We look after the entrances of a university campus, where visitors forget their masks and we can't keep staff at every door.
We need a mask reminder robot: a standing human figure in a long gown and hood that watches who comes in and asks anyone with a bare nose or mouth to put a mask on.

1. Two a year, assembled and maintained by our own workshop. Technicians must be able to service it with hand tools while it stands.
2. The figure is 1,500 mm tall, at most 620 mm wide and 520 mm deep, plugs included. A strip of floor 300 mm wide on one side is free for equipment.
3. The whole set weighs at most 40 kg; two people move it between doors.
4. Our detection program needs a RealSense D435 depth camera (90 x 25 x 25 mm, two M3 threads 45 mm apart in its back, USB-C socket in one end) and a slim desktop computer (94 x 340 x 350 mm, 180 W, USB 3, 3.5 mm line output).
5. The camera must be aimable at faces 1.0 to 1.8 m above the floor from 2 m away. The aim changes only when the site changes, and must then hold.
6. The spoken reminder reaches 70 dB at 2 m.
7. Supply is 220 V, 50 Hz, at most 200 W in all.
8. Children will touch the figure. It must be safe to touch, with no opening wider than 9 mm.
9. It takes, one at a time: 100 N backwards on the camera without falling over, 100 N from a thumb on any access panel, 300 N down on the head, 100 N down on a shoulder, and 50 N on any plug.
10. It stands loose on tiles up to 2 mm out of level and survives a 10 degree tilt. Some sites allow holes in the floor.
11. Indoors, 15 to 35 °C.
12. The front has room for a notice of at least 250 x 150 mm and a round emblem of at least 130 mm. The figure wears an ordinary 175 x 95 mm surgical mask, which we replace.

The designer's answer:

**What the loads and the sight lines ask**

The camera sits at 1,386 mm. A 100 N push there is 139 N m at the floor, and a thumb on the back of the head asks about as much. To centre on faces at 1.0 and 1.8 m from 2 m away, it must look down 10.9 degrees and up 11.7. I give it 15 each way.

**Keeping mains away from the public**

1. The computer stands beside the figure. In the skirt it would bring 220 V and up to 180 W of heat into a plastic shell that children touch. With it outside, only 5 V (USB), 18 V (from a double-insulated plug-in unit) and the voice signal enter. The computer also carries a small sound bar for whoever tends it.

**Standing up**

2. A steel frame carries the loads and the gown hangs on it. A self-supporting shell would save the frame, but would put its bonded seam in the path of every push. Four 20 x 20 x 1.5 mm uprights, tied by rails at 230 and 660 mm, carry a 3 mm deck at 1,105 mm. A push of 100 N puts 25 N on each upright. At the first drilled section above the rails that is 25 N x 365 mm / 400 mm³ = 23 MPa, against 235.

3. The feet stand as far out as the hem hides them, with pad edges 200 mm to the sides and 205 mm fore and aft. The 6 mm steel base plate keeps the weight low. At an estimated 29 kg the figure resists 285 N x 0.2 m = 57 N m sideways and 285 N x 0.205 m = 58 N m backwards. That is less than 139 N m. Outriggers would help, but visitors would trip on them. Instead the plate has four 11 mm holes for M8 floor anchors. With these, the push asks (139 - 58) N m / 0.355 m / 2 = about 110 N of each front anchor.

**A gown that can grow and still hang straight**

4. The gown is two vacuum-formed ABS halves, 4 mm thick, parted at their widest line so that neither has an undercut. Hand-laid glass laminate would also suit two a year and be stiffer, but needs wet lay-up for each half. Printing would mean many bonded pieces. Bent ABS strips back the seam.

5. The gown hangs from a printed collar, screwed to the neck post through curved slots of 3 degrees each way. Six steel tabs centre and clock the hem. From collar to hem screws, ABS outgrows steel by 1,137 mm x 78e-6 x 20 K = 1.8 mm. The two hem screws have 4 mm of play under wide washers, so heat doesn't buckle the skirt.

**A neck that passes a plug**

6. The post is 48.3 x 8 mm pipe, turned to 40 mm at both ends. Its 32.3 mm bore passes a moulded USB-A plug, 18 mm across its corners. Two shoulders, 89 mm apart, set the flanges' height. Holes and threads are cut after welding, so nothing needs clocking at the weld. The head's sleeve takes 73.5 mm of the post; one pin clocks it and two M5 screws hold it.

**Aiming the eye through a small slot**

7. The tilt is set by hand, since the aim changes only with the site; a motor would add wiring and a pinch point. A hinge at the camera's back would swing its front corner to 12.5 cos 15° + 25 sin 15° = 18.5 mm, too far for a 30 mm slot. So the camera sits on a milled cradle whose curved back slides in a curved bracket, about a line 11 mm behind the glass. The corner then reaches 14.9 mm, before its rounding.

8. Two M4 screws clamp the cradle. At 1,000 N each they hold 2 x 1,000 N x 0.15 x 0.028 m = 8.4 N m. A 100 N push at the camera's edge asks at most 100 N x 14.9 mm = 1.5 N m, at full tilt. The screws face the opening behind the head's rear cover.

**Getting the voice out of the belly**

9. A 100 mm loudspeaker sits behind a butterfly of 2.5 mm slots. A printed duct and a foam frame, 8 mm thick and squeezed to 5.5 mm, seal the cone's front to the gown, so the gown becomes the box. The notice takes the chest, which leaves the emblem the same spot as the slots, so it is open grille cloth glued only at its rim. Wing tips and feelers show round it.

10. A 2.5 W amplifier takes the computer's line output. I estimate 85 dB at 2 m before losses in fret and cloth.

**One door for air, wiring and feet**

11. The hatch in the back of the skirt is 5 mm ABS with 45 vents of 8 mm. Air enters through slots in the base plate. The vented band is 100 mm high and spans 236 mm, with 60 mm of material at a column of holes. A thumb gives 100 N x 236 / 4 / (60 x 5² / 6) = 24 MPa, against a yield of about 40.

12. Sockets and switch sit on a steel plate at the rear hem, screwed to the base, so plug forces bypass the shell. The camera lead runs down the post and a rear upright, 2.6 m in all to the computer. The board's three sockets each take a different plug.

**Making, at two a year**

- Body halves: formed over raised tools, routed, bonded, filled and painted.
- Head front, head cover, collar and duct: printed in PA12, which allows bosses and undercuts without tools.
- Plates and brackets: laser-cut, with bends where needed. Steel is coated or zinc-plated; aluminium is left bare.
- Frame: sawn tube, welded in a jig that keeps the deck parallel to the feet.
- Post: turned, welded, then drilled, reamed and tapped in one jig.
- Camera cradle: milled from aluminium bar.
- Hatch and seam strips: cut from ABS sheet, the strips bent warm.
- Amplifier board: etched and soldered.
- Foams, cloth and notice: cut flat, with no dies.
- Bought: camera, computer, sound bar, power unit, loudspeaker, sockets, switch, feet, mask and fasteners.

**Assembly and service**

1. Fit feet and hem tabs to the base plate; set the tabs to the finished hem.
2. Bolt on frame and post, then fit the board panel, loudspeaker and inlet plate. Tie the leads to the rear uprights.
3. Lower the bonded gown over the frame. Let the tabs centre it, then screw down the collar and the hem.
4. Fit the amplifier board through the hatch opening.
5. Fit neck ring and head, then the camera with its cradle and bracket from behind. Set the tilt and close the cover.
6. Level and lock the feet from above through the hatch opening, and tighten the anchor screws. Close the hatch, then fit emblem, notice and mask. Stand the computer beside the figure and plug in the leads.

For service, four screws free the hatch and four the head cover. The volume trimmer is reached through a vent.

**Check against the brief**

- Hand-tool service while standing: met, but the front feet are at arm's length, and changing the loudspeaker means lifting off the gown.
- Size: met. 1,500 mm tall, 556 wide of 620, 468 deep of 520 over the plugs; the computer reaches 212 mm beyond the hem. The mains lead is drawn out to about 410 mm and must be laid within the 300 mm strip.
- Mass, 40 kg: to be weighed. The budget is 30 kg, but the pieces add up to about 29 kg for the figure and 5 beside it, 34 in all. Two people would lift about 15 kg each, but the figure has no handles; a grip on the frame is still to be designed.
- Camera and computer: met. Two M3 screws 45 mm apart hold the camera, and the inlet plate has a USB 3 and a 3.5 mm socket.
- Aim: met, 15 degrees each way.
- 70 dB at 2 m: to be tested through the cloth.
- 200 W: met. 180 W plus about 6 W for the amplifier, and 192 W if the camera and sound bar come on top.
- Touch: met on the outside. No mains inside; the vents are 8 mm wide. The gap under the hem is 8 mm on a flat floor, and on uneven tiles the feet must be set to keep it within 9. The 10 mm air slots and 11 mm anchor holes in the base lie behind that gap, but are over 9 too: the slots must be narrowed and unused holes plugged.
- 100 N on the camera: missed when loose, since the figure tips at 58 N m / 1.386 m = 42 N. With anchors the stance takes it; the printed head is to be tested. This is the main weakness, the price of a movable figure and a clear hem, and it could bring 29 kg down on a child. Even 40 kg on a base 520 mm deep would resist only 392 N x 0.26 m = 102 N m, so before release the figure needs anchoring at every door, and it then no longer stands loose as the brief asks. Where holes are allowed, each door gets a kit of four threaded M8 anchors, set flush in the floor on a 300 mm square, and screws that hold the base plate down to them. When the figure moves on, the screws go with it and a grub screw closes each anchor, so visitors have nothing to trip on. Where drilling is barred, it needs steel pads glued to the tiles. Their size, their bond and a way to leave nothing to trip on after a move are still to be worked out, and the pads pull-tested; until then the figure stays away from such doors. The model has neither the anchors and their screws nor the pads.
- 100 N on access panels: met at the hatch, 24 MPa. Missed on the head cover when loose, since a push that high tips the figure forwards; with anchors, the cover itself is to be tested.
- 300 N on the head: the deck's front half takes 197 N, so it sees 197 N x 240 mm / 4 / (82 x 3² / 6) = 96 MPa, against 235. The printed crown is to be tested.
- 100 N on a shoulder: to be tested. A flat strip 100 mm wide would see 100 N x 79 mm / 267 mm³ = 30 MPa, but forming thins the wall, so the sheet must start thick enough to leave 4 mm there.
- 50 N on a plug: met at the plate, 50 N x 36 mm / (156 x 3² / 6) = 8 MPa, against a yield of at least 140.
- Floor 2 mm out: met, each foot has 13 mm of stem above its jam nut.
- 10 degree tilt: met by estimate. With the centre of gravity near 445 mm, it tips at about 24 degrees.
- 15 to 35 °C: met for the gown's growth. The camera gives off 3.5 W in a closed head; its temperature at 35 °C has to be worked out against its rating, and the head vented if it runs too hot.
- Notice, emblem, mask: met. 280 x 172 mm, 152 mm, and room below the camera slot.

design.py (build123d, millimetres) builds the pieces and their assembly, and ends with product, the parts list, where each made piece names the folder of its shop programs. Its other words: bodies: what moves as one, the first standing still; joins: how the copies of a body hold; joints: a tree, each at 0 in the pose drawn; holds_by: the pair that keeps a setting, or hand, or load; stops: copies that meet at the end of a range; cables: drawn only; order: each copy with the way it comes from, and how far; show: about six seconds of the product at work; beside: lies by the product; bends: pressed aside as the other moves; in_place: wound, tied or threaded where it sits; yearly: how many are made in a year; spec: the ratings, loads, sizes and flows of such a product. Part 1 of 2:

FILE: design.py
"""Mask reminder robot: a standing figure with a depth camera in its face and a loudspeaker in its belly, run by the computer beside it."""

import functools
import math
from bisect import bisect

from build123d import *


# ---- Gown: two halves, parted through the arms
HEM, NECK, CROWN = 8, 1223, 1500
WALL = 4
SEAM = 0.15  # each half's share of the filled seam
BOND = 0.1  # bond line
SOFT = 8  # half the width of a crease
BOW = 1000  # radius across the front panel
LEAN = 0.1  # chest and back both lean by 1 in 10
GOWN = [  # the last two columns are the back
    # z, front, bow, crease, corner x, corner y, flank, arm root, arm edge, arm rise, back, back crease
    (HEM, 232, BOW, 193, 262, 150, 278, 60, 40, 0, 218, 190),
    (110, 232, BOW, 193, 262, 150, 278, 60, 40, 0, 218, 190),
    (140, 231, BOW, 194, 262, 148, 278, 60, 40, 0, 216, 190),
    (170, 229, BOW, 195, 262, 144, 278, 60, 40, 0, 213, 190),
    (300, 219, BOW, 193, 260, 128, 277, 54, 36, 0, 200, 188),
    (380, 212, BOW, 185, 254, 120, 272, 46, 30, 0, 192, 184),
    (420, 208, BOW, 179, 249, 118, 267, 36, 22, 0, 188, 182),
    (440, 206, BOW, 176, 245, 117, 263, 48, 32, 6, 186, 180),
    (460, 204, BOW, 172, 240, 116, 257, 72, 52, 16, 184, 178),
    (490, 201, BOW, 167, 232, 116, 249, 87, 67, 24, 181, 175),
    (550, 194, BOW, 154, 212, 115, 229, 86, 66, 35, 175, 168),
    (600, 185, BOW, 144, 192, 111, 208, 76, 58, 45, 170, 160),
    (650, 175, BOW, 135, 175, 105, 190, 62, 50, 54, 165, 146),
    (700, 168, BOW, 131, 165, 101, 179, 52, 44, 60, 155, 133),
    (760, 168, BOW, 135, 167, 101, 181, 46, 40, 57, 150, 133),
    (820, 168, BOW, 143, 175, 103, 190, 44, 39, 51, 150, 139),
    (870, 168, BOW, 151, 183, 105, 200, 45, 40, 44, 150, 146),
    (910, 170, BOW, 156, 188, 106, 206, 47, 41, 40, 150, 150),
    (930, 168, BOW, 157, 189, 106, 208, 48, 42, 39, 149, 151),
    (960, 165, BOW, 157, 189, 105, 209, 48, 42, 38, 146, 151),
    (1040, 157, BOW, 153, 185, 99, 204, 51, 45, 39, 138, 147),
    (1100, 151, BOW, 146, 179, 93, 200, 52, 44, 33, 132, 141),
    (1110, 150, BOW, 144, 177, 91, 200, 52, 43, 30, 131, 139),
    (1128, 144, BOW, 138, 172, 85, 201, 50, 40, 21, 128, 134),
    (1150, 126, 800, 126, 163, 73, 198, 44, 34, 7, 115, 124),
    (1170, 108, 600, 114, 149, 60, 181, 36, 26, 0, 100, 112),
    (1186, 94, 450, 102, 131, 48, 153, 30, 20, 0, 87, 98),
    (1196, 80, 280, 76, 104, 42, 121, 27, 18, 0, 76, 73),
    (1206, 69, 150, 50, 77, 36, 89, 23, 15, 0, 67, 46),
    (1215, 62, 90, 33, 59, 30, 68, 19, 13, 0, 60, 30),
    (NECK, 58, 62, 25, 52, 27, 59, 17, 12, 0, 56, 23),
]
STRIP_W, STRIP_T = 24, 2  # seam strips, from the base over the shoulders to the collar
STRIP_PATH = [(271.5, 40), (271.5, 241), (269.5, 322), (264.5, 389), (259, 426), (269.5, 474), (261.5, 530), (232.5, 669), (232, 773), (243, 959), (235.5, 1053), (221.5, 1127), (155.5, 1178), (73.5, 1204)]
STRIP_RADII = [6000, 50, 600, 50, 150, 100, 500, 50, 1000, 50, 100, 100]
COLLAR_Z, COLLAR_W, COLLAR_SEAT = 1207, 142, 6  # the collar in the neck, by which the gown hangs on the post

# ---- Butterfly fret over the loudspeaker: start, middle and end of each vein of one wing, as (x, z)
BELLY_Z, VEIN_W = 790, 2.5
VEINS = [
    ((6, 838), (21, 852), (41, 861)),
    ((10, 829), (23, 837), (34, 847)),
    ((10, 820), (40, 827), (65, 840)),
    ((11, 812), (39, 816), (62, 824)),
    ((12, 805), (39, 808), (64, 814)),
    ((12, 798), (39, 800), (64, 804)),
    ((12, 791), (38, 792), (62, 794)),
    ((12, 784), (36, 784), (57, 783)),
    ((12, 777), (33, 776), (50, 772)),
    ((12, 770), (35, 767), (54, 758)),
    ((11, 762), (34, 754), (53, 742)),
    ((10, 754), (34, 732), (64, 716)),
    ((8, 744), (14, 734), (23, 724)),
]
THORAX = [(828, 785), (776, 731)]

# ---- Notice and emblem, left blank; the emblem is open-weave grille cloth, which lets the voice through
FILM_T, FILM_BOW = 0.5, 1010
NOTICE_W, NOTICE_H, NOTICE_R, NOTICE_Z = 280, 172, 3, 1015
EMBLEM_D, EMBLEM_Z = 152, 783

# ---- Hatch in the back of the skirt
HATCH_W, HATCH_H, HATCH_R, HATCH_T, HATCH_Z = 280, 410, 24, 5, 380
LIP, RIVET_HEAD = 22, 1
HATCH_SCREWS = [(x, y) for x in (-129, 129) for y in (-150, 150)]
HATCH_FOAM_T = 1.5
VENT_UP, VENT_D, VENT_PITCH, VENTS = 101, 8, 20, (9, 5)
RIVET_NUT_D = 6

# ---- Head
CHIN = NECK + 3
HEAD_WALL, FACE_SUNK, FACE_BOW = 3.5, 2, 400
HEAD = [  # the last two columns are the back
    # z, front, hood rim, crease x, crease y, side, side from y, side to y, back x, back y
    (CHIN, 55, 22, 41, -42, 56, -22, 22, 24, 56),
    (1245, 72, 33, 57, -52, 76, -24, 28, 32, 76),
    (1262, 82, 58, 73, -58, 92, -25, 32, 38, 91),
    (1283, 88, 75, 86, -62, 107, -26, 36, 44, 105),
    (1312, 92, 87, 98, -64, 120, -27, 40, 50, 119),
    (1350, 93, 92, 103, -64, 128, -27, 42, 54, 127),
    (1386, 90, 86, 99, -60, 123, -25, 40, 52, 123),
    (1405, 86, 77, 95, -56, 116, -23, 37, 49, 116),
    (1425, 80, 59, 90, -50, 107, -21, 32, 45, 104),
    (1445, 72, 32, 83, -42, 95, -19, 24, 40, 86),
    (1461, 64, 6, 73, -35, 82, -18, 14, 35, 66),
    (1474, 55, 5, 55, -31, 62, -20, 0, 26, 42),
    (1487, 43, 4, 30, -28, 34, -22, -11, 14, 12),
    (CROWN, 28, 2, 5, -25, 6, -23, -21, 3, -18),
]
FACE_EDGE = [(0, 1243), (28, 1248), (54, 1264), (72, 1285), (84, 1313), (89, 1350), (83, 1385), (73, 1404), (55, 1424), (28, 1443), (0, 1457)]
HEAD_FLOOR, HEAD_CEILING = NECK + 6, 1484
COVER_Y, COVER_Z = 44, 1244  # seam of the rear cover
COVER_SCREW_Y, COVER_SCREWS = 30, [(110, 1298, 25), (124, 1365, -7)]  # on each side: x and z of the head's seat, and how far it looks down
LUG_W, LUG_DEEP, LUG_T, BOSS_D = 14, 10, 9, 11
SLEEVE_D, SLEEVE_TOP, SLEEVE_FLAT, HEAD_SCREW_ZS = 52, 1304, 30, (1258, 1284)  # the head's sleeve on the post
EYE_Z, SLOT_W, SLOT_H = 1386, 95, 30
GASKET_Y, GASKET_W, GASKET_H, GASKET_T = -76, 103, 39, 3
MASK_W, MASK_TOP, MASK_H, MASK_T = 175, 1347, 95, 1

# ---- Camera and its hand-set tilt
CAMERA_W, CAMERA_H, CAMERA_DEEP, CAMERA_Y, CAMERA_PITCH = 90, 25, 25, -84, 45  # RealSense D435
CAMERA_BACK, CAMERA_PORT_Y = CAMERA_Y + CAMERA_DEEP, CAMERA_Y + 18  # its USB C socket is in its end
PIVOT_Y, TILT = -73, 15  # the cradle's back and the bracket's seat are curved about this line, close behind the glass
SEAT_R, SEAT_SLOPE, WEB_Y = 28, 30, -54
CRADLE_W, CRADLE_H, CRADLE_FLOOR, CRADLE_BORE = 84, 22, 5, 6
BRACKET_W, BRACKET_H, BRACKET_R, BRACKET_HOLE = 96, 78, 5, 4  # the holes have play, to centre the camera in its slot
CLAMP_X, CLAMP_SLOT = 34, 4.4
BRACKET_SCREWS = [(x, z) for x in (-40, 40) for z in (-32, 32)]  # about the middle of the slot

# ---- Base, frame and neck post
SHEET_T, BEND_R = 2, 2
BASE_Z, BASE_T, BASE_GAP = 30, 6, 3
BASE_TOP = BASE_Z + BASE_T
FEET = [(x, y) for x in (-180, 180) for y in (-185, 185)]  # as far out as the hem hides them: loose, the figure stands 57 N m, a tilt of 24 degrees, or a push at the crown of 13 % of its weight
FOOT_D, FOOT_H = 40, 56
ANCHOR_HOLE, ANCHORS = 11, [(x, y) for x in (-150, 150) for y in (-150, 150)]  # for the site's M8 floor anchors, where it may be pushed harder: 100 N at the face asks 110 N of each
TUBE, TUBE_WALL, TUBE_R = 20, 1.5, 3
FRAME_X, FRAME_Y = 120, 80
UPRIGHTS = [(x, y) for x in (-FRAME_X, FRAME_X) for y in (-FRAME_Y, FRAME_Y)]
INSIDE_X, INSIDE_Y = FRAME_X - TUBE / 2, FRAME_Y - TUBE / 2
CHANNEL_X = INSIDE_X - 0.3  # the channels' legs spring out to the uprights as they are screwed on
PLATE_T, FRAME_BOLT_Y = 5, 112
FRAME_BOLTS = [(x, y) for x in (-FRAME_X, FRAME_X) for y in (-FRAME_BOLT_Y, FRAME_BOLT_Y)]
RAIL_ZS = (230, 660)
UPRIGHT_Z, DECK_Z, DECK_T = BASE_TOP + PLATE_T, 1105, 3
POST_Z, POST_D, POST_FIT = DECK_Z + DECK_T, 40, 0.4
BARREL_D, BARREL_WALL, POST_CHAMFER = 48.3, 8, 0.5  # the post is DN 40 pipe, turned down to a spigot at each end
POST_BORE = BARREL_D - 2 * BARREL_WALL
TUBE_Z, POST_L = POST_Z + PLATE_T / 2, 186
SHOULDERS = (POST_Z + PLATE_T - TUBE_Z, COLLAR_Z - PLATE_T - TUBE_Z)  # along the tube: they set the flanges' height and hold them square
FLANGE_D, FLANGE_PCD, NECK_BORE = 96, 80, 30
FLANGE_ANGLES = (225, 315, 45, 135)
FLANGE_HOLES = [(FLANGE_PCD / 2 * math.cos(math.radians(a)), FLANGE_PCD / 2 * math.sin(math.radians(a))) for a in FLANGE_ANGLES]
COLLAR_SWING = 3  # degrees each way that the collar turns on the post, so that the hem alone clocks the gown
PIN_D, PIN_L, NECK_PIN_SEAT, NECK_PIN_Y = 4, 26, 3.98, 40
GROMMET_HOLE = 28
NECK_RING_D, NECK_RING_T = 108, 4
TAB_W, TAB_H, TAB_REACH, TAB_HOLE, TAB_LEAD = 40, 56, 42, 24, (7, 13)
TAB_X, TAB_Y, HEM_SCREW_Z = 115, -74, 70
HEM_PLAY = 3  # the slots in the tabs' feet take up this much in and out: forming, welding and heat
HEM_HOLE, HEM_WASHER_D, HEM_WASHER_T = 13, 25, 1.5  # the hem's screws have 4 of play, up, down and sideways, under penny washers

# ---- Electrics
PANEL_T, PANEL_Y, PANEL_W, PANEL_H, PANEL_FOOT = 3, 207, 156, 66, 76  # inlet plate
PANEL_SCREWS = [(x, y) for x in (-66, 66) for y in (-64, -24)]
SOCKET_Z, PORTS = 72, {"usb": -48, "audio": -16, "power": 16, "switch": 48}
D_HOLE, D_SCREWS, D_FLANGE, D_DEEP = 24, [(-9.5, 12), (9.5, -12)], 2.5, 30  # Neutrik D size: seen from the plug, the screws are upper left and lower right
WINDOW_W, WINDOW_H, WINDOW_R = 134, 44, 8
MOUNT_Y, MOUNT_Z, MOUNT_H, MOUNT_BOLT_PITCH = 112, 480, 90, 60  # the board's panel, facing the hatch
BOARD, BOARD_R, BOARD_T, BOARD_PITCH, BOARD_LIFT = (80, 70), 3, 1.6, (72, 62), 8
FUSE_AT = (-31, 4.75)
SOCKETS = {"supply": (-24, 26), "audio": (6, -28), "speaker": (24, 27)}
BAFFLE_Y, BAFFLE_H, BAFFLE_BOLT_PITCH = -148, 196, 100
SPEAKER_HOLE, SPEAKER_PITCH, SPEAKER_FLANGE = 94, 82, 3
DUCT_W, DUCT_H, DUCT_R, DUCT_WALL, DUCT_DEEP, DUCT_BOW = 158, 176, 16, 8, 10.5, 990  # round the whole fret
DUCT_FOAM_T = 8  # squeezed to 5.5 by the gown
TIE_ZS = {-1: (140, 330, 600, 820, 1020), 1: (140, 330, 580)}  # on the left and right rear uprights

# ---- Floor computer and sound bar
PC, PC_AT, PC_TURN, PC_BUTTON = (94, 340, 350), (-362, -188), 14, (28, 192)
BAR, BAR_AT, BAR_TURN = (196, 54, 56), (-384, 14), -3

CLEAR = {3: 3.4, 4: 4.5, 5: 5.5, 6: 6.6, 8: 9}
CLINCH = {3: (4.2, 6.3, 1.5), 4: (5.4, 7.9, 2), 5: (6.4, 8.7, 2)}  # hole, body, height
NUTS = {8: (13, 6.8, 9.2)}  # flats, height, height with a nylon insert
WASHERS = {4: (4.3, 9, 0.8), 5: (5.3, 10, 1), 6: (6.4, 12, 1.6)}  # bore, outside, thickness
UP, DOWN = (Align.CENTER, Align.CENTER, Align.MIN), (Align.CENTER, Align.CENTER, Align.MAX)


# ---------------------------------------------------------------- the skin

def row_at(rows, z):
    """A table's sizes at height z, on fair curves that never overshoot its rows."""
    k = min(max(bisect(rows, (z,)) - 1, 0), len(rows) - 2)
    rates = [[(v - u) / (rows[i + 1][0] - rows[i][0]) for u, v in zip(rows[i], rows[i + 1])] for i in (max(k - 1, 0), k, min(k + 1, len(rows) - 2))]
    h = rows[k + 1][0] - rows[k][0]
    t = (z - rows[k][0]) / h
    if not 0 <= t <= 1:
        return [u + rate * t * h for u, rate in zip(rows[k], rates[1])][1:]
    slope = lambda p, q: 2 * p * q / (p + q) if p * q > 0 else 0
    return [u + t * h * (q * t * (3 - 2 * t) + (1 - t) * ((1 - t) * slope(p, q) - t * slope(q, r))) for u, p, q, r in zip(rows[k], *rates)][1:]


def levels(rows, low, high, step, columns):
    """Heights of a loft's sections: closer together where the outline runs in or out."""
    zs, run = range(low, high + 1), [0]
    sizes = [row_at(rows, z) for z in zs]
    for a, b in zip(sizes, sizes[1:]):
        run.append(run[-1] + math.hypot(1, 2 * max(abs(b[c] - a[c]) for c in columns)))
    count = round(run[-1] / step)
    spots = [(min(bisect(run, s := run[-1] * i / count), len(zs) - 1), s) for i in range(count + 1)]
    return [zs[i] - (run[i] - s) / (run[i] - run[i - 1]) for i, s in spots]


def toward(a, b, length):
    return a + (b - a) * min(length / abs(b - a), 0.45)


def closed_section(points, z):
    """The mirrored outline through the points of its right side: on the skin, corner, on the skin, corner, ...; it closes straight across."""
    right = [Vector(p.real, p.imag, z) for p in points]
    chain = [Vector(-v.X, v.Y, z) for v in right[:1:-1]] + [Vector(0, 2 * right[0].Y - right[2].Y, z)] + right[2:]
    middle = (chain[0] + chain[-1]) / 2
    return Wire([Edge.make_line(middle, chain[0]), *(Edge.make_bezier(*chain[k:k + 3]) for k in range(0, len(chain) - 2, 2)), Edge.make_line(chain[-1], middle)])


@functools.cache
def gown_points(z, way):
    """A quarter of the gown's section as x + jy, from the middle of the front (way -1) or back (way 1) to the seam."""
    front, bow, crease, corner_x, corner_y, flank, root, edge, rise, back, back_crease = row_at(GOWN, z)
    if way > 0:
        front, bow, crease, root, edge = back, math.inf, back_crease, root * 0.8, edge * 0.8
    on_flank = lambda y: complex(flank + (corner_x - flank) * y / corner_y, y)
    on_panel = lambda x: complex(x, front - x * x / (2 * bow))
    fold, corner, valley, side = on_panel(crease), complex(corner_x, corner_y), on_flank(root), complex(flank + rise, 0)
    arm = on_flank(edge) + rise + (flank - on_flank(edge).real - 0.07 * edge) * math.tanh(rise / 25)
    a, b, c = toward(fold, corner, SOFT), toward(corner, fold, 3 * SOFT), toward(corner, valley, 3 * SOFT)
    d, seam = toward(valley, c, 14), toward(side, arm, 14)
    return [1j * front, complex((crease - SOFT) / 2, front), on_panel(crease - SOFT), fold, a, (a + b) / 2, b, corner, c, (c + d) / 2, d, valley, toward(valley, arm, 20), arm, seam, (seam + side) / 2, side]


def gown_mitre(z, way, k):
    """Outward from point k of a section, by one unit square to the facets on both of its sides."""
    points = gown_points(z, way)
    run = gown_points(z + 1, way)[k] - gown_points(z - 1, way)[k]
    sides = [points[j + 1] - points[j] for j in (max(k - 1, 0), min(k, len(points) - 2))]
    m, n = (Vector(run.real, run.imag, 2).cross(Vector(side.real, side.imag)).normalized() for side in sides)
    return (m + n) / (1 + m.dot(n))


@functools.cache
def gown_quarter(z, way, wall):
    """The section's points one wall under the skin, each taken from the height at which it comes to lie on z."""
    points = list(gown_points(z, way))
    for k in range(len(points) if wall else 0):
        height = z
        for _ in range(6):
            out = gown_mitre(height, way, k) * wall
            height = z + out.Z
        points[k] = gown_points(height, way)[k] - complex(out.X, out.Y)
    return points


def flank_x(z, wall, y):
    """Where the gown's side lies, y from the seam and one wall in."""
    *_, a, b = gown_quarter(z, -1, wall)
    return b.real + (a - b).real * (y - b.imag) / (a - b).imag


def gown_section(z, way, wall, rim):
    """Half a section, closed along a line that lies rim short of the seam."""
    points = [*gown_quarter(z, way, wall)[:-1], complex(flank_x(z, wall, rim), rim)]
    return closed_section([complex(p.real, way * p.imag) for p in points], z)


@functools.cache
def gown_levels():
    return levels(GOWN, HEM, NECK, 16, (0, 5, 6, 8))


def gown(way):
    return Solid.make_loft([gown_section(z, way, 0, SEAM) for z in gown_levels()])


def gown_room(way, rim=-1):
    """The inside of a half, run out past hem, neck and seam."""
    return Solid.make_loft([gown_section(z, way, WALL, rim) for z in (*range(HEM - 48, HEM, 16), *gown_levels(), NECK + 5, NECK + 10)])


def front_plane(z, lean):
    """On the front panel at height z: x to the right, y up, z out."""
    return Plane((0, -row_at(GOWN, z)[0], z), x_dir=(1, 0, 0), z_dir=(0, -1, lean))


def back_plane(z):
    """On the back panel at height z: y up, z out."""
    return Plane((0, row_at(GOWN, z)[9], z), x_dir=(-1, 0, 0), z_dir=(0, 1, LEAN))


def hem_corners(wall):
    """Corners of the hem inside that wall, on the right from front to back."""
    front, back = gown_quarter(HEM + 1, -1, wall), gown_quarter(HEM + 1, 1, wall)
    return [front[k].conjugate() for k in (0, 3, 7, 16)] + [back[k] for k in (7, 3, 0)]


def tab_places():
    """Each hem tab on the base plate, with its face at its y = 0 and the gown at +y: two at the back, two on the flanks, two in front."""
    nose, _, corner, seam, _, _, tail = hem_corners(WALL + BOND)
    ends = [nose + x + 0.5j * x * x / (BOW - WALL) for x in (TAB_X - TAB_W / 2, TAB_X + TAB_W / 2)]
    flank = seam - corner
    right = [(tail + TAB_X, -1), (seam + flank * (TAB_Y - seam.imag) / flank.imag, flank), (sum(ends) / 2, ends[1] - ends[0])]
    faces = [face for p, along in right for face in ((-p.conjugate(), along.conjugate()), (p, along))]
    return [Location((p.real, p.imag, BASE_TOP), math.degrees(math.atan2(-along.imag, -along.real))) for p, along in faces]


@functools.cache
def head_points(z):
    """Half of the head's section as x + jy, from the middle of the face to the middle of the back."""
    front, rim, crease_x, crease_y, side, side_from, side_to, back_x, back_y = row_at(HEAD, z)
    on_face = lambda x: complex(x, x * x / (2 * FACE_BOW) - front)
    corners = [on_face(rim), complex(crease_x, crease_y), complex(side, side_from), complex(side, side_to), complex(back_x, back_y), 1j * back_y]
    edge = rim - min(2, rim * 0.45)
    chain = [-1j * front, complex(edge / 2, -front), on_face(edge), corners[0], toward(corners[0], corners[1], 3)]
    for before, corner, after, soft in zip(corners, corners[1:], corners[2:], (5, 30, 40, 40)):
        start = toward(corner, before, soft)
        chain += [(chain[-1] + start) / 2, start, corner, toward(corner, after, soft)]
    return chain


def inset(points_at, z, wall, outs):
    """The section's points, moved in against their outward directions by a wall that is measured square to the sloping skin."""
    near = [(wall * math.cos(t), points_at(z + wall * math.sin(t))) for t in (k * math.pi / 40 for k in range(-19, 20))]
    return [p - out * max(reach - ((other[k] - p) * out.conjugate()).real / abs(out) for reach, other in near) for k, (p, out) in enumerate(zip(points_at(z), outs))]


def head_section(z, wall):
    points = head_points(z)
    if wall:
        middle = 0.5j * (points[0].imag + points[-1].imag)
        points = inset(head_points, z, wall, [(p - middle) / abs(p - middle) for p in points])
        points = [p + 1j * FACE_SUNK * min(max((8 - k) / 3, 0), 1) for k, p in enumerate(points)]
    return closed_section(points, z)


def face_y(z):
    return FACE_SUNK - row_at(HEAD, z)[0]


def head_body(wall=0.0):
    low, high = (HEAD_FLOOR, HEAD_CEILING) if wall else (CHIN, CROWN)
    return Solid.make_loft([head_section(z, wall) for z in levels(HEAD, low, high, 18, (0, 1, 4, 8))])


def face_body():
    """All that lies behind the smooth face."""
    reach, sections = 100, []
    sag = reach * reach / (2 * FACE_BOW)
    for z in levels(HEAD, FACE_EDGE[0][1] - 6, FACE_EDGE[-1][1] + 6, 14, (0,)):
        left, right = (-reach, face_y(z) + sag, z), (reach, face_y(z) + sag, z)
        sections.append(Wire([Edge.make_bezier(left, (0, face_y(z) - sag, z), right), *Wire.make_polygon([right, (reach, 0, z), (-reach, 0, z), left], close=False).edges()]))
    return Solid.make_loft(sections)


def across(y):
    """The plane at that y, seen from the front: x, z; it extrudes forward."""
    return Plane.XZ.offset(-y)


def fold(path, thickness=SHEET_T, radii=None):
    """Section of a bent sheet along the path of its middle; radii are the middle's too."""
    with BuildSketch() as section:
        with BuildLine():
            FilletPolyline(*path, radius=radii or BEND_R + thickness / 2)
        trace(line_width=thickness)
    return section.sketch


def facing_back(x, y, z):
    return Plane((x, y, z), x_dir=(-1, 0, 0), z_dir=(0, 1, 0)).location


def cover_screw_planes():
    """Under each head of the cover's screws: z out of the head, x to the back."""
    return [Plane((s * x, COVER_SCREW_Y, z), x_dir=(0, 1, 0), z_dir=(s * math.cos(math.radians(down)), 0, -math.sin(math.radians(down)))) for s in (-1, 1) for x, z, down in COVER_SCREWS]


# ---------------------------------------------------------------- shells

def make_body_front():
    with BuildPart() as shell:
        add(gown(-1))
        add(gown_room(-1), mode=Mode.SUBTRACT)
        with BuildSketch(across(-150)):
            for vein in VEINS:
                SlotArc(Edge.make_three_point_arc(*vein), VEIN_W)
            mirror(about=Plane.YZ)
            for top, bottom in THORAX:
                with Locations((0, (top + bottom) / 2)):
                    SlotCenterToCenter(top - bottom, VEIN_W, rotation=90)
        extrude(amount=30, mode=Mode.SUBTRACT)
    return shell.part


def make_body_back():
    with BuildPart() as shell:
        add(gown(1))
        add(gown_room(1), mode=Mode.SUBTRACT)
        with BuildSketch(across(240)):
            with Locations((0, HATCH_Z)):
                RectangleRounded(HATCH_W - 2 * LIP, HATCH_H - 2 * LIP, HATCH_R / 2)
            with Locations((0, SOCKET_Z)):
                RectangleRounded(WINDOW_W, WINDOW_H, WINDOW_R)
            with Locations((-TAB_X, HEM_SCREW_Z), (TAB_X, HEM_SCREW_Z)):
                Circle(HEM_HOLE / 2)
        extrude(amount=100, mode=Mode.SUBTRACT)
        with Locations(back_plane(HATCH_Z)), Locations(*HATCH_SCREWS):
            Hole(RIVET_NUT_D / 2, 12)
    return shell.part


def make_seam_strip():
    """A flat strip, bent warm along the inside of the seam."""
    with BuildPart() as strip:
        extrude(Plane.XZ * fold(STRIP_PATH, STRIP_T, STRIP_RADII), amount=STRIP_W / 2, both=True)
    return strip.part


def swing_slots(radius, angles, width):
    """Curved slots about the post, one at each angle."""
    with BuildSketch() as slots:
        for middle in angles:
            with BuildLine(mode=Mode.PRIVATE) as path:
                CenterArc((0, 0), radius, middle - COLLAR_SWING, 2 * COLLAR_SWING)
            SlotArc(path.edge(), width)
    return slots.sketch


def make_neck_collar():
    """Fills the neck and is bonded to both halves; it is centred by the post and screwed down on its flange, through curved slots."""
    heights = [*(z for z in gown_levels() if z > COLLAR_Z - 12), NECK + 5, NECK + 10]
    sections = [Wire([edge for way in (-1, 1) for edge in gown_section(z, way, WALL + 2 * BOND, 0).edges() if edge.geom_type != GeomType.LINE]) for z in heights]
    bore = (POST_D + POST_FIT) / 2
    with BuildPart() as collar:
        add(Solid.make_loft(sections))
        with Locations((0, 0, COLLAR_Z)):
            Box(COLLAR_W, COLLAR_W, NECK - COLLAR_Z, align=UP, mode=Mode.INTERSECT)
        with Locations(Plane((0, 0, COLLAR_Z), z_dir=(0, 0, -1))):
            CounterSinkHole(bore, bore + 3, counter_sink_angle=90)
        top, height = Plane.XY.offset(NECK), NECK - COLLAR_Z
        extrude(top * swing_slots(NECK_PIN_Y, [90], PIN_D + 1), amount=-height, mode=Mode.SUBTRACT)  # the head's pin passes
        chamfer(collar.faces().sort_by(Axis.Z)[0].inner_wires().sort_by(Axis.Y)[-1].edges(), 1)
        extrude(top * swing_slots(FLANGE_PCD / 2, FLANGE_ANGLES, CLEAR[5]), amount=-height, mode=Mode.SUBTRACT)
        extrude(top * swing_slots(FLANGE_PCD / 2, FLANGE_ANGLES, WASHERS[5][1] + 2), amount=COLLAR_SEAT - height, mode=Mode.SUBTRACT)
    return collar.part


def make_hatch():
    with BuildPart() as hatch:
        with BuildSketch():
            RectangleRounded(HATCH_W, HATCH_H, HATCH_R)
            with Locations(*HATCH_SCREWS):
                Circle(CLEAR[4] / 2, mode=Mode.SUBTRACT)
            with Locations((0, VENT_UP)), GridLocations(VENT_PITCH, VENT_PITCH, *VENTS):  # the middle hole lets a screwdriver reach the volume trimmer
                Circle(VENT_D / 2, mode=Mode.SUBTRACT)
        extrude(amount=HATCH_T)
    return hatch.part


def make_hatch_gasket():
    with BuildPart() as gasket:
        with BuildSketch():
            RectangleRounded(HATCH_W - 2, HATCH_H - 2, HATCH_R - 1)
            RectangleRounded(HATCH_W - 2 * LIP + 2, HATCH_H - 2 * LIP + 2, HATCH_R / 2, mode=Mode.SUBTRACT)
            with Locations(*HATCH_SCREWS):
                Circle(5, mode=Mode.SUBTRACT)
        extrude(amount=HATCH_FOAM_T)
    return gasket.part


@functools.cache
def head_shell():
    with BuildPart() as recess:
        with BuildSketch(across(-40)):
            with BuildLine():
                Spline(*FACE_EDGE, tangents=((1, 0), (-2, 1)))
                mirror(about=Plane.YZ)
            make_face()
        extrude(amount=70)
        add(face_body(), mode=Mode.SUBTRACT)
    with BuildPart() as room:
        add(head_body(HEAD_WALL))
        with Locations(*cover_screw_planes()):  # pads under the cover's screws, and the roots of its lugs
            Cylinder(LUG_W / 2, LUG_DEEP - BOND, align=DOWN, mode=Mode.SUBTRACT)
            with Locations((COVER_Y - COVER_SCREW_Y, 0, -LUG_DEEP)):
                Box(45, LUG_W, LUG_T, align=(Align.MIN, Align.CENTER, Align.MAX), mode=Mode.SUBTRACT)
        with BuildSketch(across(GASKET_Y)), Locations((0, EYE_Z)):
            SlotOverall(GASKET_W + 1, GASKET_H + 1)
        extrude(amount=20, mode=Mode.SUBTRACT)
        with BuildSketch(across(WEB_Y)), Locations((0, EYE_Z)), Locations(*BRACKET_SCREWS):
            Circle(BOSS_D / 2)
        extrude(amount=60, mode=Mode.SUBTRACT)
    with BuildPart() as head:
        add(head_body())
        add([room.part, recess.part], mode=Mode.SUBTRACT)
    return head.part


def cover_zone():
    return Solid.make_box(300, 120, 300, Plane((-150, COVER_Y, COVER_Z)))


def make_head_front():
    with BuildPart() as head:
        add(head_shell())
        add(cover_zone(), mode=Mode.SUBTRACT)
        with BuildSketch(across(GASKET_Y + 2)), Locations((0, EYE_Z)):
            SlotOverall(SLOT_W, SLOT_H)
        extrude(amount=30, mode=Mode.SUBTRACT)
        with Locations((0, 0, NECK)):  # pad on the collar, and sleeve on the post
            Cylinder(FLANGE_D / 2 - 2, CHIN - NECK, align=UP)
        with BuildSketch(Plane.XY.offset(HEAD_FLOOR)):
            Circle(SLEEVE_D / 2)
            Rectangle(16, SLEEVE_FLAT, align=(Align.CENTER, Align.MIN))
        extrude(amount=SLEEVE_TOP - HEAD_FLOOR)
        bore = (POST_D + POST_FIT) / 2
        with Locations(Plane((0, 0, NECK), z_dir=(0, 0, -1))):
            CounterSinkHole(bore, bore + 1.5, SLEEVE_TOP - NECK - 5, 90)
        with Locations((0, 0, SLEEVE_TOP)):  # its lip keeps the lead off the steel
            CounterSinkHole(NECK_BORE / 2, NECK_BORE / 2 + 2, 6, 90)
        with Locations(Plane((0, NECK_PIN_Y, NECK), z_dir=(0, 0, -1))):
            CounterSinkHole(PIN_D / 2 + 0.15, PIN_D / 2 + 1, 7, 90)
        with Locations(*[facing_back(0, SLEEVE_FLAT, z) for z in HEAD_SCREW_ZS]):
            Hole(CLEAR[6] / 2, SLEEVE_FLAT - bore + 1)
        with Locations(*cover_screw_planes()):
            Cylinder(3.2, 6, align=UP, mode=Mode.SUBTRACT)
            Hole(CLEAR[3] / 2, LUG_DEEP)
        with Locations(facing_back(0, WEB_Y, EYE_Z)), Locations(*BRACKET_SCREWS):  # for M3 inserts
            Hole(2, 8)
    return head.part


def make_head_cover():
    reach = COVER_Y - COVER_SCREW_Y
    with BuildPart() as lug:  # about its screw, with a lead-in at its tip
        with BuildSketch(Plane.XZ):
            Polygon((reach, 0), (-5, 0), (-8, -1.5), (-8, -LUG_T), (reach, -LUG_T), align=None)
        extrude(amount=LUG_W / 2, both=True)
        Hole(2)  # for an M3 insert
    with BuildPart() as cover:
        add(head_shell())
        add(cover_zone(), mode=Mode.INTERSECT)
        with Locations(*[plane.offset(-LUG_DEEP) for plane in cover_screw_planes()]):
            add(lug.part)
    return cover.part


def make_neck_ring():
    with BuildPart() as ring:
        Cylinder(NECK_RING_D / 2, NECK_RING_T, align=UP)
        Hole(FLANGE_D / 2 - 1.5)
    return ring.part


def make_camera_gasket():
    with BuildPart() as gasket:
        with BuildSketch():
            SlotOverall(GASKET_W, GASKET_H)
            SlotOverall(CAMERA_W - 2, CAMERA_H - 2, mode=Mode.SUBTRACT)  # grips the camera
        extrude(amount=GASKET_T)
    return gasket.part


def film(outline, radius=FILM_BOW):
    """A sheet that is bowed as the gown's front is, by the radius of its back."""
    with BuildPart() as sticker:
        extrude(outline, amount=20, both=True)
        with BuildSketch(Plane.XZ), Locations((0, -radius)):
            Circle(radius + FILM_T)
            Circle(radius, mode=Mode.SUBTRACT)
        extrude(amount=NOTICE_H, both=True, mode=Mode.INTERSECT)
    return sticker.part


def make_notice():
    with BuildSketch() as outline:
        RectangleRounded(NOTICE_W, NOTICE_H, NOTICE_R)
    return film(outline.sketch)


def make_emblem():
    with BuildSketch() as outline:
        Circle(EMBLEM_D / 2)
    return film(outline.sketch)


def make_mask():
    """Pleated surgical mask, about the middle of its taped top edge."""
    drape = [(0, 0), (0, -10), (-3, -18), (-3, -40), (1, -62), (9, -MASK_H)]
    pleats = [(-1.5, -10), (-5.5, -22), (-4, -22.5), (-6, -40), (-4, -40.5), (-4.5, -53), (-2, -53.5), (-1.5, -66), (1, -65.5), (4.5, -84), (5.5, -84)]
    turn, hem = math.degrees(MASK_W / 2 / FACE_BOW), math.degrees(7 / FACE_BOW)
    axis = Axis((0, FACE_BOW, 0), (0, 0, 1))
    with BuildSketch(Plane.YZ) as cloth:
        Polygon(*drape, (9 - MASK_T, -MASK_H), *pleats[::-1], (-MASK_T, 0), align=None)
    with BuildSketch(Plane.YZ) as band:
        Polygon(*drape, *[(y - 3.5 * MASK_T, z) for y, z in drape[::-1]], align=None)
    with BuildSketch(Plane.YZ) as nose_wire, Locations((-1.5 * MASK_T, -5)):
        Rectangle(2 * MASK_T, 3)
    with BuildSketch(Plane.YZ) as seams, Locations((-1.5 * MASK_T, -10), (6, 7 - MASK_H)):  # welded hems, above and below
        Rectangle(2 * MASK_T, 1.5)
    with BuildPart() as mask:
        revolve(cloth.sketch.rotate(axis, hem - turn), axis, 2 * (turn - hem))
        revolve(seams.sketch.rotate(axis, hem - turn), axis, 2 * (turn - hem))
        revolve(nose_wire.sketch.rotate(axis, -2 * turn / 3), axis, 4 * turn / 3)
        for start in (-turn, turn - hem):
            revolve(band.sketch.rotate(axis, start), axis, hem)
    return mask.part


# ---------------------------------------------------------------- base, frame and post

def make_base_plate():
    nose, *side, _ = [(round(p.real), round(p.imag)) for p in hem_corners(WALL + BASE_GAP)]
    left = [(-x, y) for x, y in side[::-1]]
    with BuildPart() as plate:
        with BuildSketch() as outline:
            with BuildLine():
                Polyline(*side, *left)
                ThreePointArc(left[-1], nose, side[0])
            make_face()
            fillet(outline.vertices(), 40)
            with GridLocations(24, 0, 7, 1):  # air inlets
                SlotOverall(110, 10, rotation=90, mode=Mode.SUBTRACT)
        extrude(amount=BASE_T)
        with Locations(*FEET):  # M8
            Hole(4)
        with Locations(*FRAME_BOLTS):
            Hole(CLEAR[8] / 2)
        with Locations(*ANCHORS):  # inside the feet, so that anchors draw these down; reached through the hatch
            Hole(ANCHOR_HOLE / 2)
        with Locations(*[(place * Pos(0, -TAB_HOLE, -BASE_TOP)).position for place in tab_places()]):  # M6
            Hole(3)
        with Locations(*[(x, PANEL_Y + y) for x, y in PANEL_SCREWS]):  # M4
            Hole(2)
    return plate.part


def make_frame_foot():
    with BuildPart() as foot:
        with BuildSketch():
            RectangleRounded(2 * TUBE, 2 * FRAME_BOLT_Y + 30, 6)
        extrude(amount=PLATE_T)
        with GridLocations(0, 2 * FRAME_BOLT_Y, 1, 2):
            Hole(CLEAR[8] / 2)
    return foot.part


def square_tube(length):
    with BuildPart() as tube:
        with BuildSketch():
            RectangleRounded(TUBE, TUBE, TUBE_R)
            RectangleRounded(TUBE - 2 * TUBE_WALL, TUBE - 2 * TUBE_WALL, TUBE_R - TUBE_WALL, mode=Mode.SUBTRACT)
        extrude(amount=length)
    return tube.part


UPRIGHT_HOLES = [z + s * pitch / 2 - UPRIGHT_Z for z, pitch in ((MOUNT_Z, MOUNT_BOLT_PITCH), (BELLY_Z, BAFFLE_BOLT_PITCH)) for s in (-1, 1)]
HEAD_HOLE = 8


def make_upright():
    """Screw heads pass through its outer wall, at +x, and bear on the inner one."""
    with BuildPart() as upright:
        add(square_tube(DECK_Z - UPRIGHT_Z))
        with Locations(Plane.YZ.offset(TUBE / 2)), Locations(*[(0, z) for z in UPRIGHT_HOLES]):
            CounterBoreHole(CLEAR[4] / 2, HEAD_HOLE / 2, TUBE / 2)
    return upright.part


def make_long_rail():
    return square_tube(2 * INSIDE_X)


def make_short_rail():
    return square_tube(2 * INSIDE_Y)


def make_deck():
    with BuildPart() as deck:
        with BuildSketch():
            RectangleRounded(2 * FRAME_X + 32, 2 * FRAME_Y + 32, 8)
        extrude(amount=DECK_T)
        Hole(GROMMET_HOLE / 2)
        with Locations(*FLANGE_HOLES):
            Hole(CLEAR[5] / 2)
    return deck.part


def make_neck_flange():
    """Welded on as a plain ring; its holes are drilled after, in line with the other flange's."""
    with BuildPart() as flange:
        Cylinder(FLANGE_D / 2, PLATE_T, align=UP)
        Hole((POST_D + POST_FIT) / 2)
        with Locations(*FLANGE_HOLES):  # M5
            Hole(2.5)
        with Locations((0, NECK_PIN_Y)):
            Hole(NECK_PIN_SEAT / 2)
    return flange.part


def make_neck_tube():
    """The flanges seat on its two shoulders. The head's threads are cut after welding, from the upper flange's face and pin hole."""
    low, high = SHOULDERS
    with BuildPart() as tube:
        Cylinder(POST_D / 2, POST_L, align=UP)
        with Locations((0, 0, low)):
            Cylinder(BARREL_D / 2, high - low, align=UP)
        Hole(POST_BORE / 2)
        rims = tube.edges().filter_by(GeomType.CIRCLE).group_by(Axis.Z)
        chamfer(rims[0] + rims[-1], POST_CHAMFER)
        with Locations(*[facing_back(0, POST_D / 2, z - TUBE_Z) for z in HEAD_SCREW_ZS]):  # M5, for the head
            Hole(2.5, BARREL_WALL)
    return tube.part


def angle(width, foot, height, thickness=SHEET_T, lead=None):
    """A bent angle: its foot runs to -y on z = 0, its back stands at y = 0, and a lead-in may lean in from its top."""
    mid = thickness / 2
    path = [(-foot, mid), (-mid, mid), (-mid, height), *([(-mid - lead[0], height + lead[1])] if lead else [])]
    with BuildPart() as bent:
        extrude(Plane.YZ * fold(path, thickness, 1.5 * thickness), amount=width / 2, both=True)
        across_sheet = bent.edges().filter_by(lambda edge: abs(edge.length - thickness) < 0.01 and edge.geom_type == GeomType.LINE)
        fillet(across_sheet.group_by(Axis.Z)[-1] + across_sheet.group_by(Axis.Y)[0], 5)
    return bent.part


def make_hem_tab():
    """Guides the hem as the gown is lowered, and backs it; the two at the back take its screws."""
    with BuildPart() as tab:
        add(angle(TAB_W, TAB_REACH, TAB_H, lead=TAB_LEAD))
        with BuildSketch(), Locations((0, -TAB_HOLE)):
            SlotCenterToCenter(2 * HEM_PLAY, CLEAR[6], rotation=90)
        extrude(amount=SHEET_T, mode=Mode.SUBTRACT)
        with Locations(facing_back(0, 0, HEM_SCREW_Z - BASE_TOP)):
            Hole(CLINCH[5][0] / 2, SHEET_T)
    return tab.part


def make_inlet_plate():
    with BuildPart() as plate:
        add(angle(PANEL_W, PANEL_FOOT, PANEL_H, PANEL_T))
        with Locations(*PANEL_SCREWS):
            Hole(CLEAR[4] / 2)
        with Locations(*[facing_back(x, 0, SOCKET_Z - BASE_TOP) for x in PORTS.values()]):
            Hole(D_HOLE / 2, PANEL_T)
            with Locations(*D_SCREWS):  # M3
                Hole(1.5, PANEL_T)
    return plate.part


def channel(length, legs):
    """A bent channel that fits between the uprights: its web's outer face at z = 0, its legs down."""
    x, mid = CHANNEL_X - SHEET_T / 2, SHEET_T / 2
    with BuildPart() as bent:
        extrude(Plane.XZ * fold([(-x, -legs), (-x, -mid), (x, -mid), (x, -legs)]), amount=length / 2, both=True)
        fillet(bent.edges().filter_by(Axis.X).group_by(Axis.Z)[0], 5)
    return bent.part


def corners_of(at, width, depth):
    return [(at[0] + i * width / 2, at[1] + j * depth / 2) for i in (-1, 1) for j in (-1, 1)]


BOARD_SCREWS, SPEAKER_SCREWS = corners_of((0, 0), *BOARD_PITCH), corners_of((0, 0), SPEAKER_PITCH, SPEAKER_PITCH)
DUCT_SCREWS = corners_of((0, 0), 60, DUCT_H - DUCT_WALL)


def make_board_panel():
    reach = MOUNT_Y - FRAME_Y
    with BuildPart() as panel:
        add(channel(MOUNT_H, reach + 9))
        with Locations(*BOARD_SCREWS):
            Hole(CLINCH[3][0] / 2)
        with Locations(Plane.YZ), Locations((0, -reach)), GridLocations(MOUNT_BOLT_PITCH, 0, 2, 1):
            Hole(CLINCH[4][0] / 2, FRAME_X)
    return panel.part


def make_speaker_bracket():
    reach = -BAFFLE_Y - FRAME_Y
    with BuildPart() as bracket:
        add(channel(BAFFLE_H, reach + 12))
        Hole(SPEAKER_HOLE / 2)
        with Locations(*SPEAKER_SCREWS):
            Hole(CLINCH[4][0] / 2)
        with Locations(*DUCT_SCREWS):
            Hole(CLEAR[3] / 2)
        with Locations(Plane.YZ), Locations((0, -reach)), GridLocations(BAFFLE_BOLT_PITCH, 0, 2, 1):
            Hole(CLINCH[4][0] / 2, FRAME_X)
    return bracket.part


def duct_outline():
    with BuildSketch() as outline:
        RectangleRounded(DUCT_W, DUCT_H, DUCT_R)
        RectangleRounded(DUCT_W - 2 * DUCT_WALL, DUCT_H - 2 * DUCT_WALL, DUCT_R - DUCT_WALL, mode=Mode.SUBTRACT)
    return outline.sketch


def make_speaker_duct():
    """Leads the front of the cone to the fret; the gown is the loudspeaker's box."""
    with BuildPart() as duct:
        extrude(duct_outline(), amount=DUCT_DEEP + 1)
        with BuildSketch(Plane.XZ), Locations((0, DUCT_DEEP - DUCT_BOW)):
            Circle(DUCT_BOW)
        extrude(amount=DUCT_H, both=True, mode=Mode.INTERSECT)
        with Locations(*DUCT_SCREWS):  # for 2.9 tapping screws
            Hole(1.15)
    return duct.part


def make_speaker_gasket():
    """Bowed with the duct, its sides square to its faces."""
    middle = film(duct_outline(), DUCT_BOW + DUCT_FOAM_T / 2).faces().filter_by(lambda face: face.inner_wires()).sort_by(Axis.Z)[0]
    with BuildPart() as gasket:
        thicken(middle.translate((0, 0, DUCT_FOAM_T / 2)), amount=DUCT_FOAM_T / 2, both=True)
    return gasket.part


def bracket_path():
    """The middle of the camera bracket's sheet about the tilt axis, as y and z, and its radii."""
    seat, web = SEAT_R + SHEET_T / 2, WEB_Y - PIVOT_Y + SHEET_T / 2
    apex = seat / math.cos(math.radians(SEAT_SLOPE))
    knee, bend = (apex - web) / math.tan(math.radians(SEAT_SLOPE)), BEND_R + SHEET_T / 2
    return [(web, -BRACKET_H / 2), (web, -knee), (apex, 0), (web, knee), (web, BRACKET_H / 2)], [bend, seat, bend]


CLAMP_SWING = TILT - math.degrees((CLAMP_SLOT - 4) / 2 / SEAT_R)  # the slots' ends stop the screws


def make_camera_bracket():
    """About the tilt axis: screwed to four bosses in the head, with a curved seat for the cradle and two slots that face the cover."""
    path, radii = bracket_path()
    with BuildPart() as bracket:
        extrude(Plane.YZ * fold(path, radii=radii), amount=BRACKET_W / 2, both=True)
        corners = bracket.edges().filter_by(Axis.Y).group_by(Axis.Z)
        fillet(corners[0] + corners[-1], BRACKET_R)
        with Locations(facing_back(0, WEB_Y - PIVOT_Y + SHEET_T, 0)), Locations(*BRACKET_SCREWS):
            Hole(BRACKET_HOLE / 2, SHEET_T)
        for x in (-CLAMP_X, CLAMP_X):
            with BuildSketch(Rot(-CLAMP_SWING, 0, 0) * Plane.XY), Locations((x, SEAT_R)):
                Rectangle(CLAMP_SLOT, 3 * SHEET_T)
            revolve(axis=Axis.X, revolution_arc=2 * CLAMP_SWING, mode=Mode.SUBTRACT)
            with Locations(*[Rot(s * CLAMP_SWING, 0, 0) * facing_back(x, SEAT_R, 0) for s in (-1, 1)]):
                Cylinder(CLAMP_SLOT / 2, 3 * SHEET_T, mode=Mode.SUBTRACT)
    return bracket.part


def make_camera_cradle():
    """About the tilt axis: the camera is screwed to its flat front, with both its ends free; its curved back slides in the bracket's seat."""
    front = CAMERA_BACK - PIVOT_Y
    with BuildPart() as cradle:
        with BuildSketch(Plane.YZ):
            Circle(SEAT_R)
            with Locations((front, 0)):
                Rectangle(SEAT_R, CRADLE_H, align=(Align.MIN, Align.CENTER), mode=Mode.INTERSECT)
        extrude(amount=CRADLE_W / 2, both=True)
        with Locations(facing_back(0, SEAT_R, 0)):
            with GridLocations(CAMERA_PITCH, 0, 2, 1):
                CounterBoreHole(CLEAR[3] / 2, CRADLE_BORE / 2, SEAT_R - front - CRADLE_FLOOR)
            with GridLocations(2 * CLAMP_X, 0, 2, 1):  # M4
                Hole(2)
    return cradle.part


def make_amplifier_board():
    with BuildPart() as board:
        with BuildSketch():
            RectangleRounded(*BOARD, BOARD_R)
        extrude(amount=BOARD_T)
        with GridLocations(*BOARD_PITCH, 2, 2):
            Hole(1.6)
        with Locations(FUSE_AT):  # the fuse holder's peg
            Hole(1.35)
    return board.part


# ---------------------------------------------------------------- bought units

TONGUES = {"usb": (12, 4.5, 9), "usb-b": (8, 10.4, 9), "usb-c": (8.4, 2.6, 6), "power": (5.5, 5.5, 9), "audio": (3.5, 3.5, 14), "mains": (22, 15, 16)}  # USB A, B and C, 5.5 barrel, 3.5 jack, IEC C13
GRIPS = {"usb": (16, 8, 22), "usb-b": (12, 14, 26), "usb-c": (11, 6.5, 22), "power": (10, 10, 22), "audio": (8, 8, 22), "mains": (26, 20, 40)}


@functools.cache
def tongue(kind, grip=0.0):
    """The part of a plug that enters its socket, from z = 0 down."""
    w, h, length = TONGUES[kind]
    with BuildPart() as entering:
        with BuildSketch():
            Circle((w + grip) / 2) if w == h else RectangleRounded(w + grip, h + grip, 0.8)
        extrude(amount=-length)
    return entering.part


def make_plug(kind):
    w, h, length = GRIPS[kind]
    with BuildPart() as plug:
        with BuildSketch():
            Circle(w / 2) if w == h else RectangleRounded(w, h, 2)
        extrude(amount=length)
        chamfer(plug.edges().group_by(Axis.Z)[-1], 0.8)
        add(tongue(kind, 0.04))  # the contacts' squeeze
    return plug.part


CAMERA_PORT = Plane((CAMERA_W / 2, 0, CAMERA_Y - CAMERA_PORT_Y), x_dir=(0, 0, 1), z_dir=(1, 0, 0)).location


def make_camera():
    """About the middle of its front, which looks along +z."""
    with BuildPart() as camera:
        with BuildSketch():
            SlotOverall(CAMERA_W, CAMERA_H)
        extrude(amount=-CAMERA_DEEP)
        fillet(camera.edges().group_by(Axis.Z)[-1], 1.5)
        fillet(camera.edges().group_by(Axis.Z)[0], 2.5)
        with BuildSketch():
            SlotOverall(CAMERA_W - 6, CAMERA_H - 7)
        extrude(amount=-1.5, mode=Mode.SUBTRACT)
        with Locations(Plane((0, 0, -CAMERA_DEEP), x_dir=(1, 0, 0), z_dir=(0, 0, -1))):
            with GridLocations(CAMERA_PITCH, 0, 2, 1):  # M3, for screws that enter by 3 at most
                Hole(1.5, 5.5)
        with Locations(CAMERA_PORT):
            add(tongue("usb-c"), mode=Mode.SUBTRACT)
        with Locations(across(-CAMERA_H / 2)), Locations((0, -15)):  # 1/4-20 tripod thread, unused
            Hole(6.35 / 2, 6)
    return camera.part


def make_camera_glass():
    with BuildPart() as glass:
        with BuildSketch():
            SlotOverall(CAMERA_W - 6, CAMERA_H - 7)
        extrude(amount=-1.5)
        for x, d in ((-32.5, 7), (-12, 9), (17.5, 7), (32.5, 6)):  # imager, laser projector, imager, colour camera
            with Locations((x, 0)):
                Hole(d / 2, 0.8)
    return glass.part


def make_power_unit():
    with BuildPart() as unit:
        with BuildSketch():
            RectangleRounded(54, 80, 6)
        extrude(amount=34)
        fillet(unit.edges().group_by(Axis.Z)[-1], 3)
        with Locations(facing_back(0, 40, 17)):  # CEE 7/16 plug
            Box(35, 14, 18, align=UP)
            with Locations((0, 0, 18)), GridLocations(19, 0, 2, 1):
                Cylinder(2, 19, align=UP)
    return unit.part


def make_speaker():
    with BuildPart() as speaker:
        with BuildSketch():
            RectangleRounded(102, 102, 12)
        extrude(amount=SPEAKER_FLANGE)
        with BuildSketch(Plane.XZ):
            Polygon((0, 0), (46, 0), (46, -5), (26, -28), (35, -28), (35, -46), (0, -46), align=None)
        revolve(axis=Axis.Z)
        with BuildSketch(Plane.XZ):  # surround, cone and dust cap
            Polygon((0, 4), (0, -10), (7, -11), (13, -17), (38, 0), (41, 2), (44, 0), (44, 4), align=None)
        revolve(axis=Axis.Z, mode=Mode.SUBTRACT)
        with Locations((0, -37, -15)):  # terminal tags
            Box(20, 16, 2)
        with Locations(*SPEAKER_SCREWS):
            Hole(CLEAR[4] / 2)
    return speaker.part


def make_panel_part(outside=None, inside=None):
    """A D-size socket for those plugs, or without any a rocker switch."""
    with BuildPart() as part:
        with BuildSketch():
            RectangleRounded(26, 31, 3.5)
        extrude(amount=D_FLANGE)
        Cylinder(D_HOLE / 2 - 0.2, D_DEEP, align=DOWN)
        with Locations((0, 0, D_FLANGE)):
            if outside:
                add(tongue(outside), mode=Mode.SUBTRACT)
            else:
                Box(10, 15, 4, rotation=(10, 0, 0))
        with Locations(Pos(0, 0, -D_DEEP) * Rot(0, 180, 0)):
            if inside:
                add(tongue(inside), mode=Mode.SUBTRACT)
            else:
                with GridLocations(8, 0, 2, 1):  # solder tags
                    Box(0.8, 4, 6, align=UP)
        with Locations(*D_SCREWS):
            Hole(CLEAR[3] / 2)
    return part.part


PC_PORTS = {"mains": ("mains", 0, 55), "voice": ("audio", 18, 130), "camera": ("usb", 18, 170), "bar": ("usb", 18, 230)}

def make_floor_computer():
    """Slim desktop, about the foot of its front."""
    w, deep, h = PC
    with BuildPart() as pc:
        Box(w, deep, h, align=(Align.CENTER, Align.MIN, Align.MIN))
        fillet(pc.edges().group_by(Axis.Y)[0].sort_by(Axis.Z)[-1], 12)
        fillet(pc.edges().filter_by(lambda edge: abs(edge.center().X) > w / 4 and edge.center().Y < deep - 1), 3)
        with BuildSketch(across(26)), Locations((0, h / 2)):  # seam behind the bezel
            Rectangle(w + 2, h + 2)
            RectangleRounded(w - 2, h - 2, 2, mode=Mode.SUBTRACT)
        extrude(amount=1.5, mode=Mode.SUBTRACT)
        with BuildSketch(Plane.XZ):
            with Locations((0, 160)):  # band
                Rectangle(w - 6, 9)
            with Locations(PC_BUTTON):  # power button
                Circle(10)
            with Locations((4, 280)):  # the disc drive's button
                Rectangle(5, 14)
        extrude(amount=1.5)
        with BuildSketch(across(1.5)):
            with Locations(PC_BUTTON):
                Circle(8)
                Circle(4, mode=Mode.SUBTRACT)
            with Locations((4, 258)):  # disc drive
                Rectangle(17, 140)
                Rectangle(14, 137, mode=Mode.SUBTRACT)
            with Locations((-28, 250)), GridLocations(0, 60, 1, 3):  # front sockets
                Rectangle(7, 15)
            with Locations((-20, 66)), GridLocations(0, 26, 1, 4):  # USB sockets
                Rectangle(6, 14)
        extrude(amount=4, mode=Mode.SUBTRACT)
        with BuildSketch(Plane.YZ.offset(-w / 2)), Locations((243, 250)), GridLocations(11, 18, 9, 5):  # side vent, in five rows
            SlotOverall(13, 6, rotation=90)
        extrude(amount=1.5, mode=Mode.SUBTRACT)
        for kind, x, z in PC_PORTS.values():
            with Locations(facing_back(x, deep, z)):
                add(tongue(kind), mode=Mode.SUBTRACT)
    return pc.part


def make_sound_bar():
    w, deep, h = BAR
    with BuildPart() as bar:
        Box(w, deep, h, align=UP)
        fillet(bar.edges().filter_by(Axis.X), 6)
        with BuildSketch(across(-deep / 2)), Locations((0, h / 2)):  # grille
            RectangleRounded(w - 8, h - 16, 2)
        extrude(amount=-1.2, mode=Mode.SUBTRACT)
        with Locations((0, -deep / 2, h / 2)), Locations((0, 0, h / 2 - 7), (0, 0, 7 - h / 2)):  # beads above and below it
            Cylinder(1.5, w - 4, rotation=(0, 90, 0))
    return bar.part


def make_wall_plug():
    with BuildPart() as plug:
        with BuildSketch():
            RectangleRounded(36, 44, 8)
        extrude(amount=22)
        with Locations(facing_back(0, 22, 11)), GridLocations(19, 0, 2, 1):  # CEE 7/7 pins
            Cylinder(2.4, 19, align=UP)
    return plug.part


def make_levelling_foot():
    """Set from above, through the hatch: a key in the stem's top, and the jam nut on the base plate."""
    with BuildPart() as foot:
        with BuildSketch(Plane.XZ):
            Polygon((0, 0), (FOOT_D / 2, 0), (FOOT_D / 2, 4), (8, 11), (4, 11), (4, FOOT_H), (0, FOOT_H), align=None)
        revolve(axis=Axis.Z)
        with BuildSketch(Plane.XY.offset(FOOT_H)):
            RegularPolygon(2, 6, major_radius=False)
        extrude(amount=-5, mode=Mode.SUBTRACT)
    return foot.part


def make_grommet():
    with BuildPart() as grommet:
        with Locations((0, 0, -2)):
            Cylinder(GROMMET_HOLE / 2 + 2, DECK_T + 4, align=UP)
        with BuildSketch():
            Circle(GROMMET_HOLE)
            Circle(GROMMET_HOLE / 2, mode=Mode.SUBTRACT)
        extrude(amount=DECK_T, mode=Mode.SUBTRACT)
        Hole(11)
    return grommet.part


def make_cable_tie():
    half = TUBE / 2
    with BuildSketch() as inside:
        Polygon((half, half), (-half, half), (-20.5, -13.5), (-13, -16.5), (half, -half), align=None)
        fillet(inside.vertices(), TUBE_R)
    with BuildPart() as tie:
        with BuildSketch():
            offset(inside.sketch, 0.8)
            with Locations((0, half + 2.5)):
                Rectangle(6, 5)
            add(inside.sketch, mode=Mode.SUBTRACT)
        extrude(amount=3.6)
    return tie.part


# ---------------------------------------------------------------- standard parts

def screw(d, length, head, key):
    with BuildPart() as part:
        with BuildSketch(Plane.XZ):
            Polygon((0, -length), (0.38 * d, -length), (d / 2, 0.12 * d - length), (d / 2, 0), *head, (0, head[-1][1]), align=None)
        revolve(axis=Axis.Z)
        with BuildSketch(Plane.XY.offset(head[-1][1])):
            RegularPolygon(key / 2, 6, major_radius=False)
        extrude(amount=-head[-1][1] / 2, mode=Mode.SUBTRACT)
    return part.part


@functools.cache
def make_cap_screw(d, length):  # ISO 4762
    r, key = {3: (2.75, 2.5), 4: (3.5, 3), 5: (4.25, 4), 6: (5, 5), 8: (6.5, 6)}[d]
    return screw(d, length, [(r, 0), (r, 0.9 * d), (0.9 * r, d)], key)


@functools.cache
def make_button_screw(d, length):  # ISO 7380
    r, h = 0.95 * d, 0.55 * d
    return screw(d, length, [(r, 0), (r, 0.15 * h), (0.9 * r, 0.4 * h), (0.41 * r, h)], {3: 2, 4: 2.5, 5: 3}[d])


def make_tapping_screw():  # ISO 7049, 2.9 x 9.5
    with BuildPart() as part:
        with BuildSketch(Plane.XZ):
            Polygon((0, -9.5), (0.3, -9.5), (1.45, -7.2), (1.45, 0), (2.75, 0), (2.75, 1.4), (1.8, 2.4), (0, 2.4), align=None)
        revolve(axis=Axis.Z)
        with BuildSketch(Plane.XY.offset(2.4)):
            Rectangle(3, 0.6)
            Rectangle(0.6, 3)
        extrude(amount=-1.2, mode=Mode.SUBTRACT)
    return part.part


@functools.cache
def make_nut(d):  # ISO 4032
    flats, h, _ = NUTS[d]
    with BuildPart() as nut:
        with BuildSketch():
            RegularPolygon(flats / 2, 6, major_radius=False)
            Circle(d / 2, mode=Mode.SUBTRACT)
        extrude(amount=h)
    return nut.part


@functools.cache
def make_lock_nut(d):  # ISO 7040
    flats, h, top = NUTS[d]
    with BuildPart() as nut:
        add(make_nut(d))
        with Locations((0, 0, h)):
            Cone(0.47 * flats, 0.4 * flats, top - h, align=UP)
        Hole(d / 2)
    return nut.part


def sleeve(bore, *steps):
    """Round steps (diameter, from z, to z) on one bore."""
    with BuildPart() as part:
        for d, low, high in steps:
            with Locations((0, 0, low)):
                Cylinder(d / 2, high - low, align=UP)
        if bore:
            Hole(bore / 2)
    return part.part


@functools.cache
def make_washer(d):  # ISO 7089
    bore, outside, h = WASHERS[d]
    return sleeve(bore, (outside, 0, h))


def make_hem_washer():
    return sleeve(WASHERS[5][0], (HEM_WASHER_D, 0, HEM_WASHER_T))


@functools.cache
def make_clinch_nut(d):
    hole, body, h = CLINCH[d]
    return sleeve(d, (body, 0, h), (hole, -0.9, 0))


def make_rivet_nut():
    return sleeve(4, (9, 0, RIVET_HEAD), (RIVET_NUT_D, -9, 0))


def make_insert():
    return sleeve(3, (4, -6, 0))


def make_standoff():
    return sleeve(3, (CLINCH[3][0], 0, SHEET_T + BOARD_LIFT))


def make_pin(length):  # ISO 2338
    with BuildPart() as pin:
        Cylinder(PIN_D / 2, length, align=UP)
        chamfer(pin.edges().filter_by(GeomType.CIRCLE), 0.4)
    return pin.part


# ---------------------------------------------------------------- places

OVER = Rot(180, 0, 0)
lip_place, baffle_place = back_plane(HATCH_Z).offset(BOND).location, Pos(0, BAFFLE_Y, BELLY_Z) * Rot(90, 0, 0)
hatch_place, camera_place = lip_place * Pos(0, 0, RIVET_HEAD), Pos(0, CAMERA_Y, EYE_Z) * Rot(90, 0, 0)
speaker_place = baffle_place * Pos(0, 0, -SHEET_T - SPEAKER_FLANGE)
mount_place = facing_back(0, MOUNT_Y, MOUNT_Z)
board_place = mount_place * Pos(0, 0, BOARD_LIFT)
pc_place, bar_place = Location((*PC_AT, 0), PC_TURN), Location((*BAR_AT, PC[2]), BAR_TURN)
port_places = {name: facing_back(x, PANEL_Y, SOCKET_Z) for name, x in PORTS.items()}
outer_places = {name: place * Pos(0, 0, D_FLANGE) for name, place in port_places.items()}
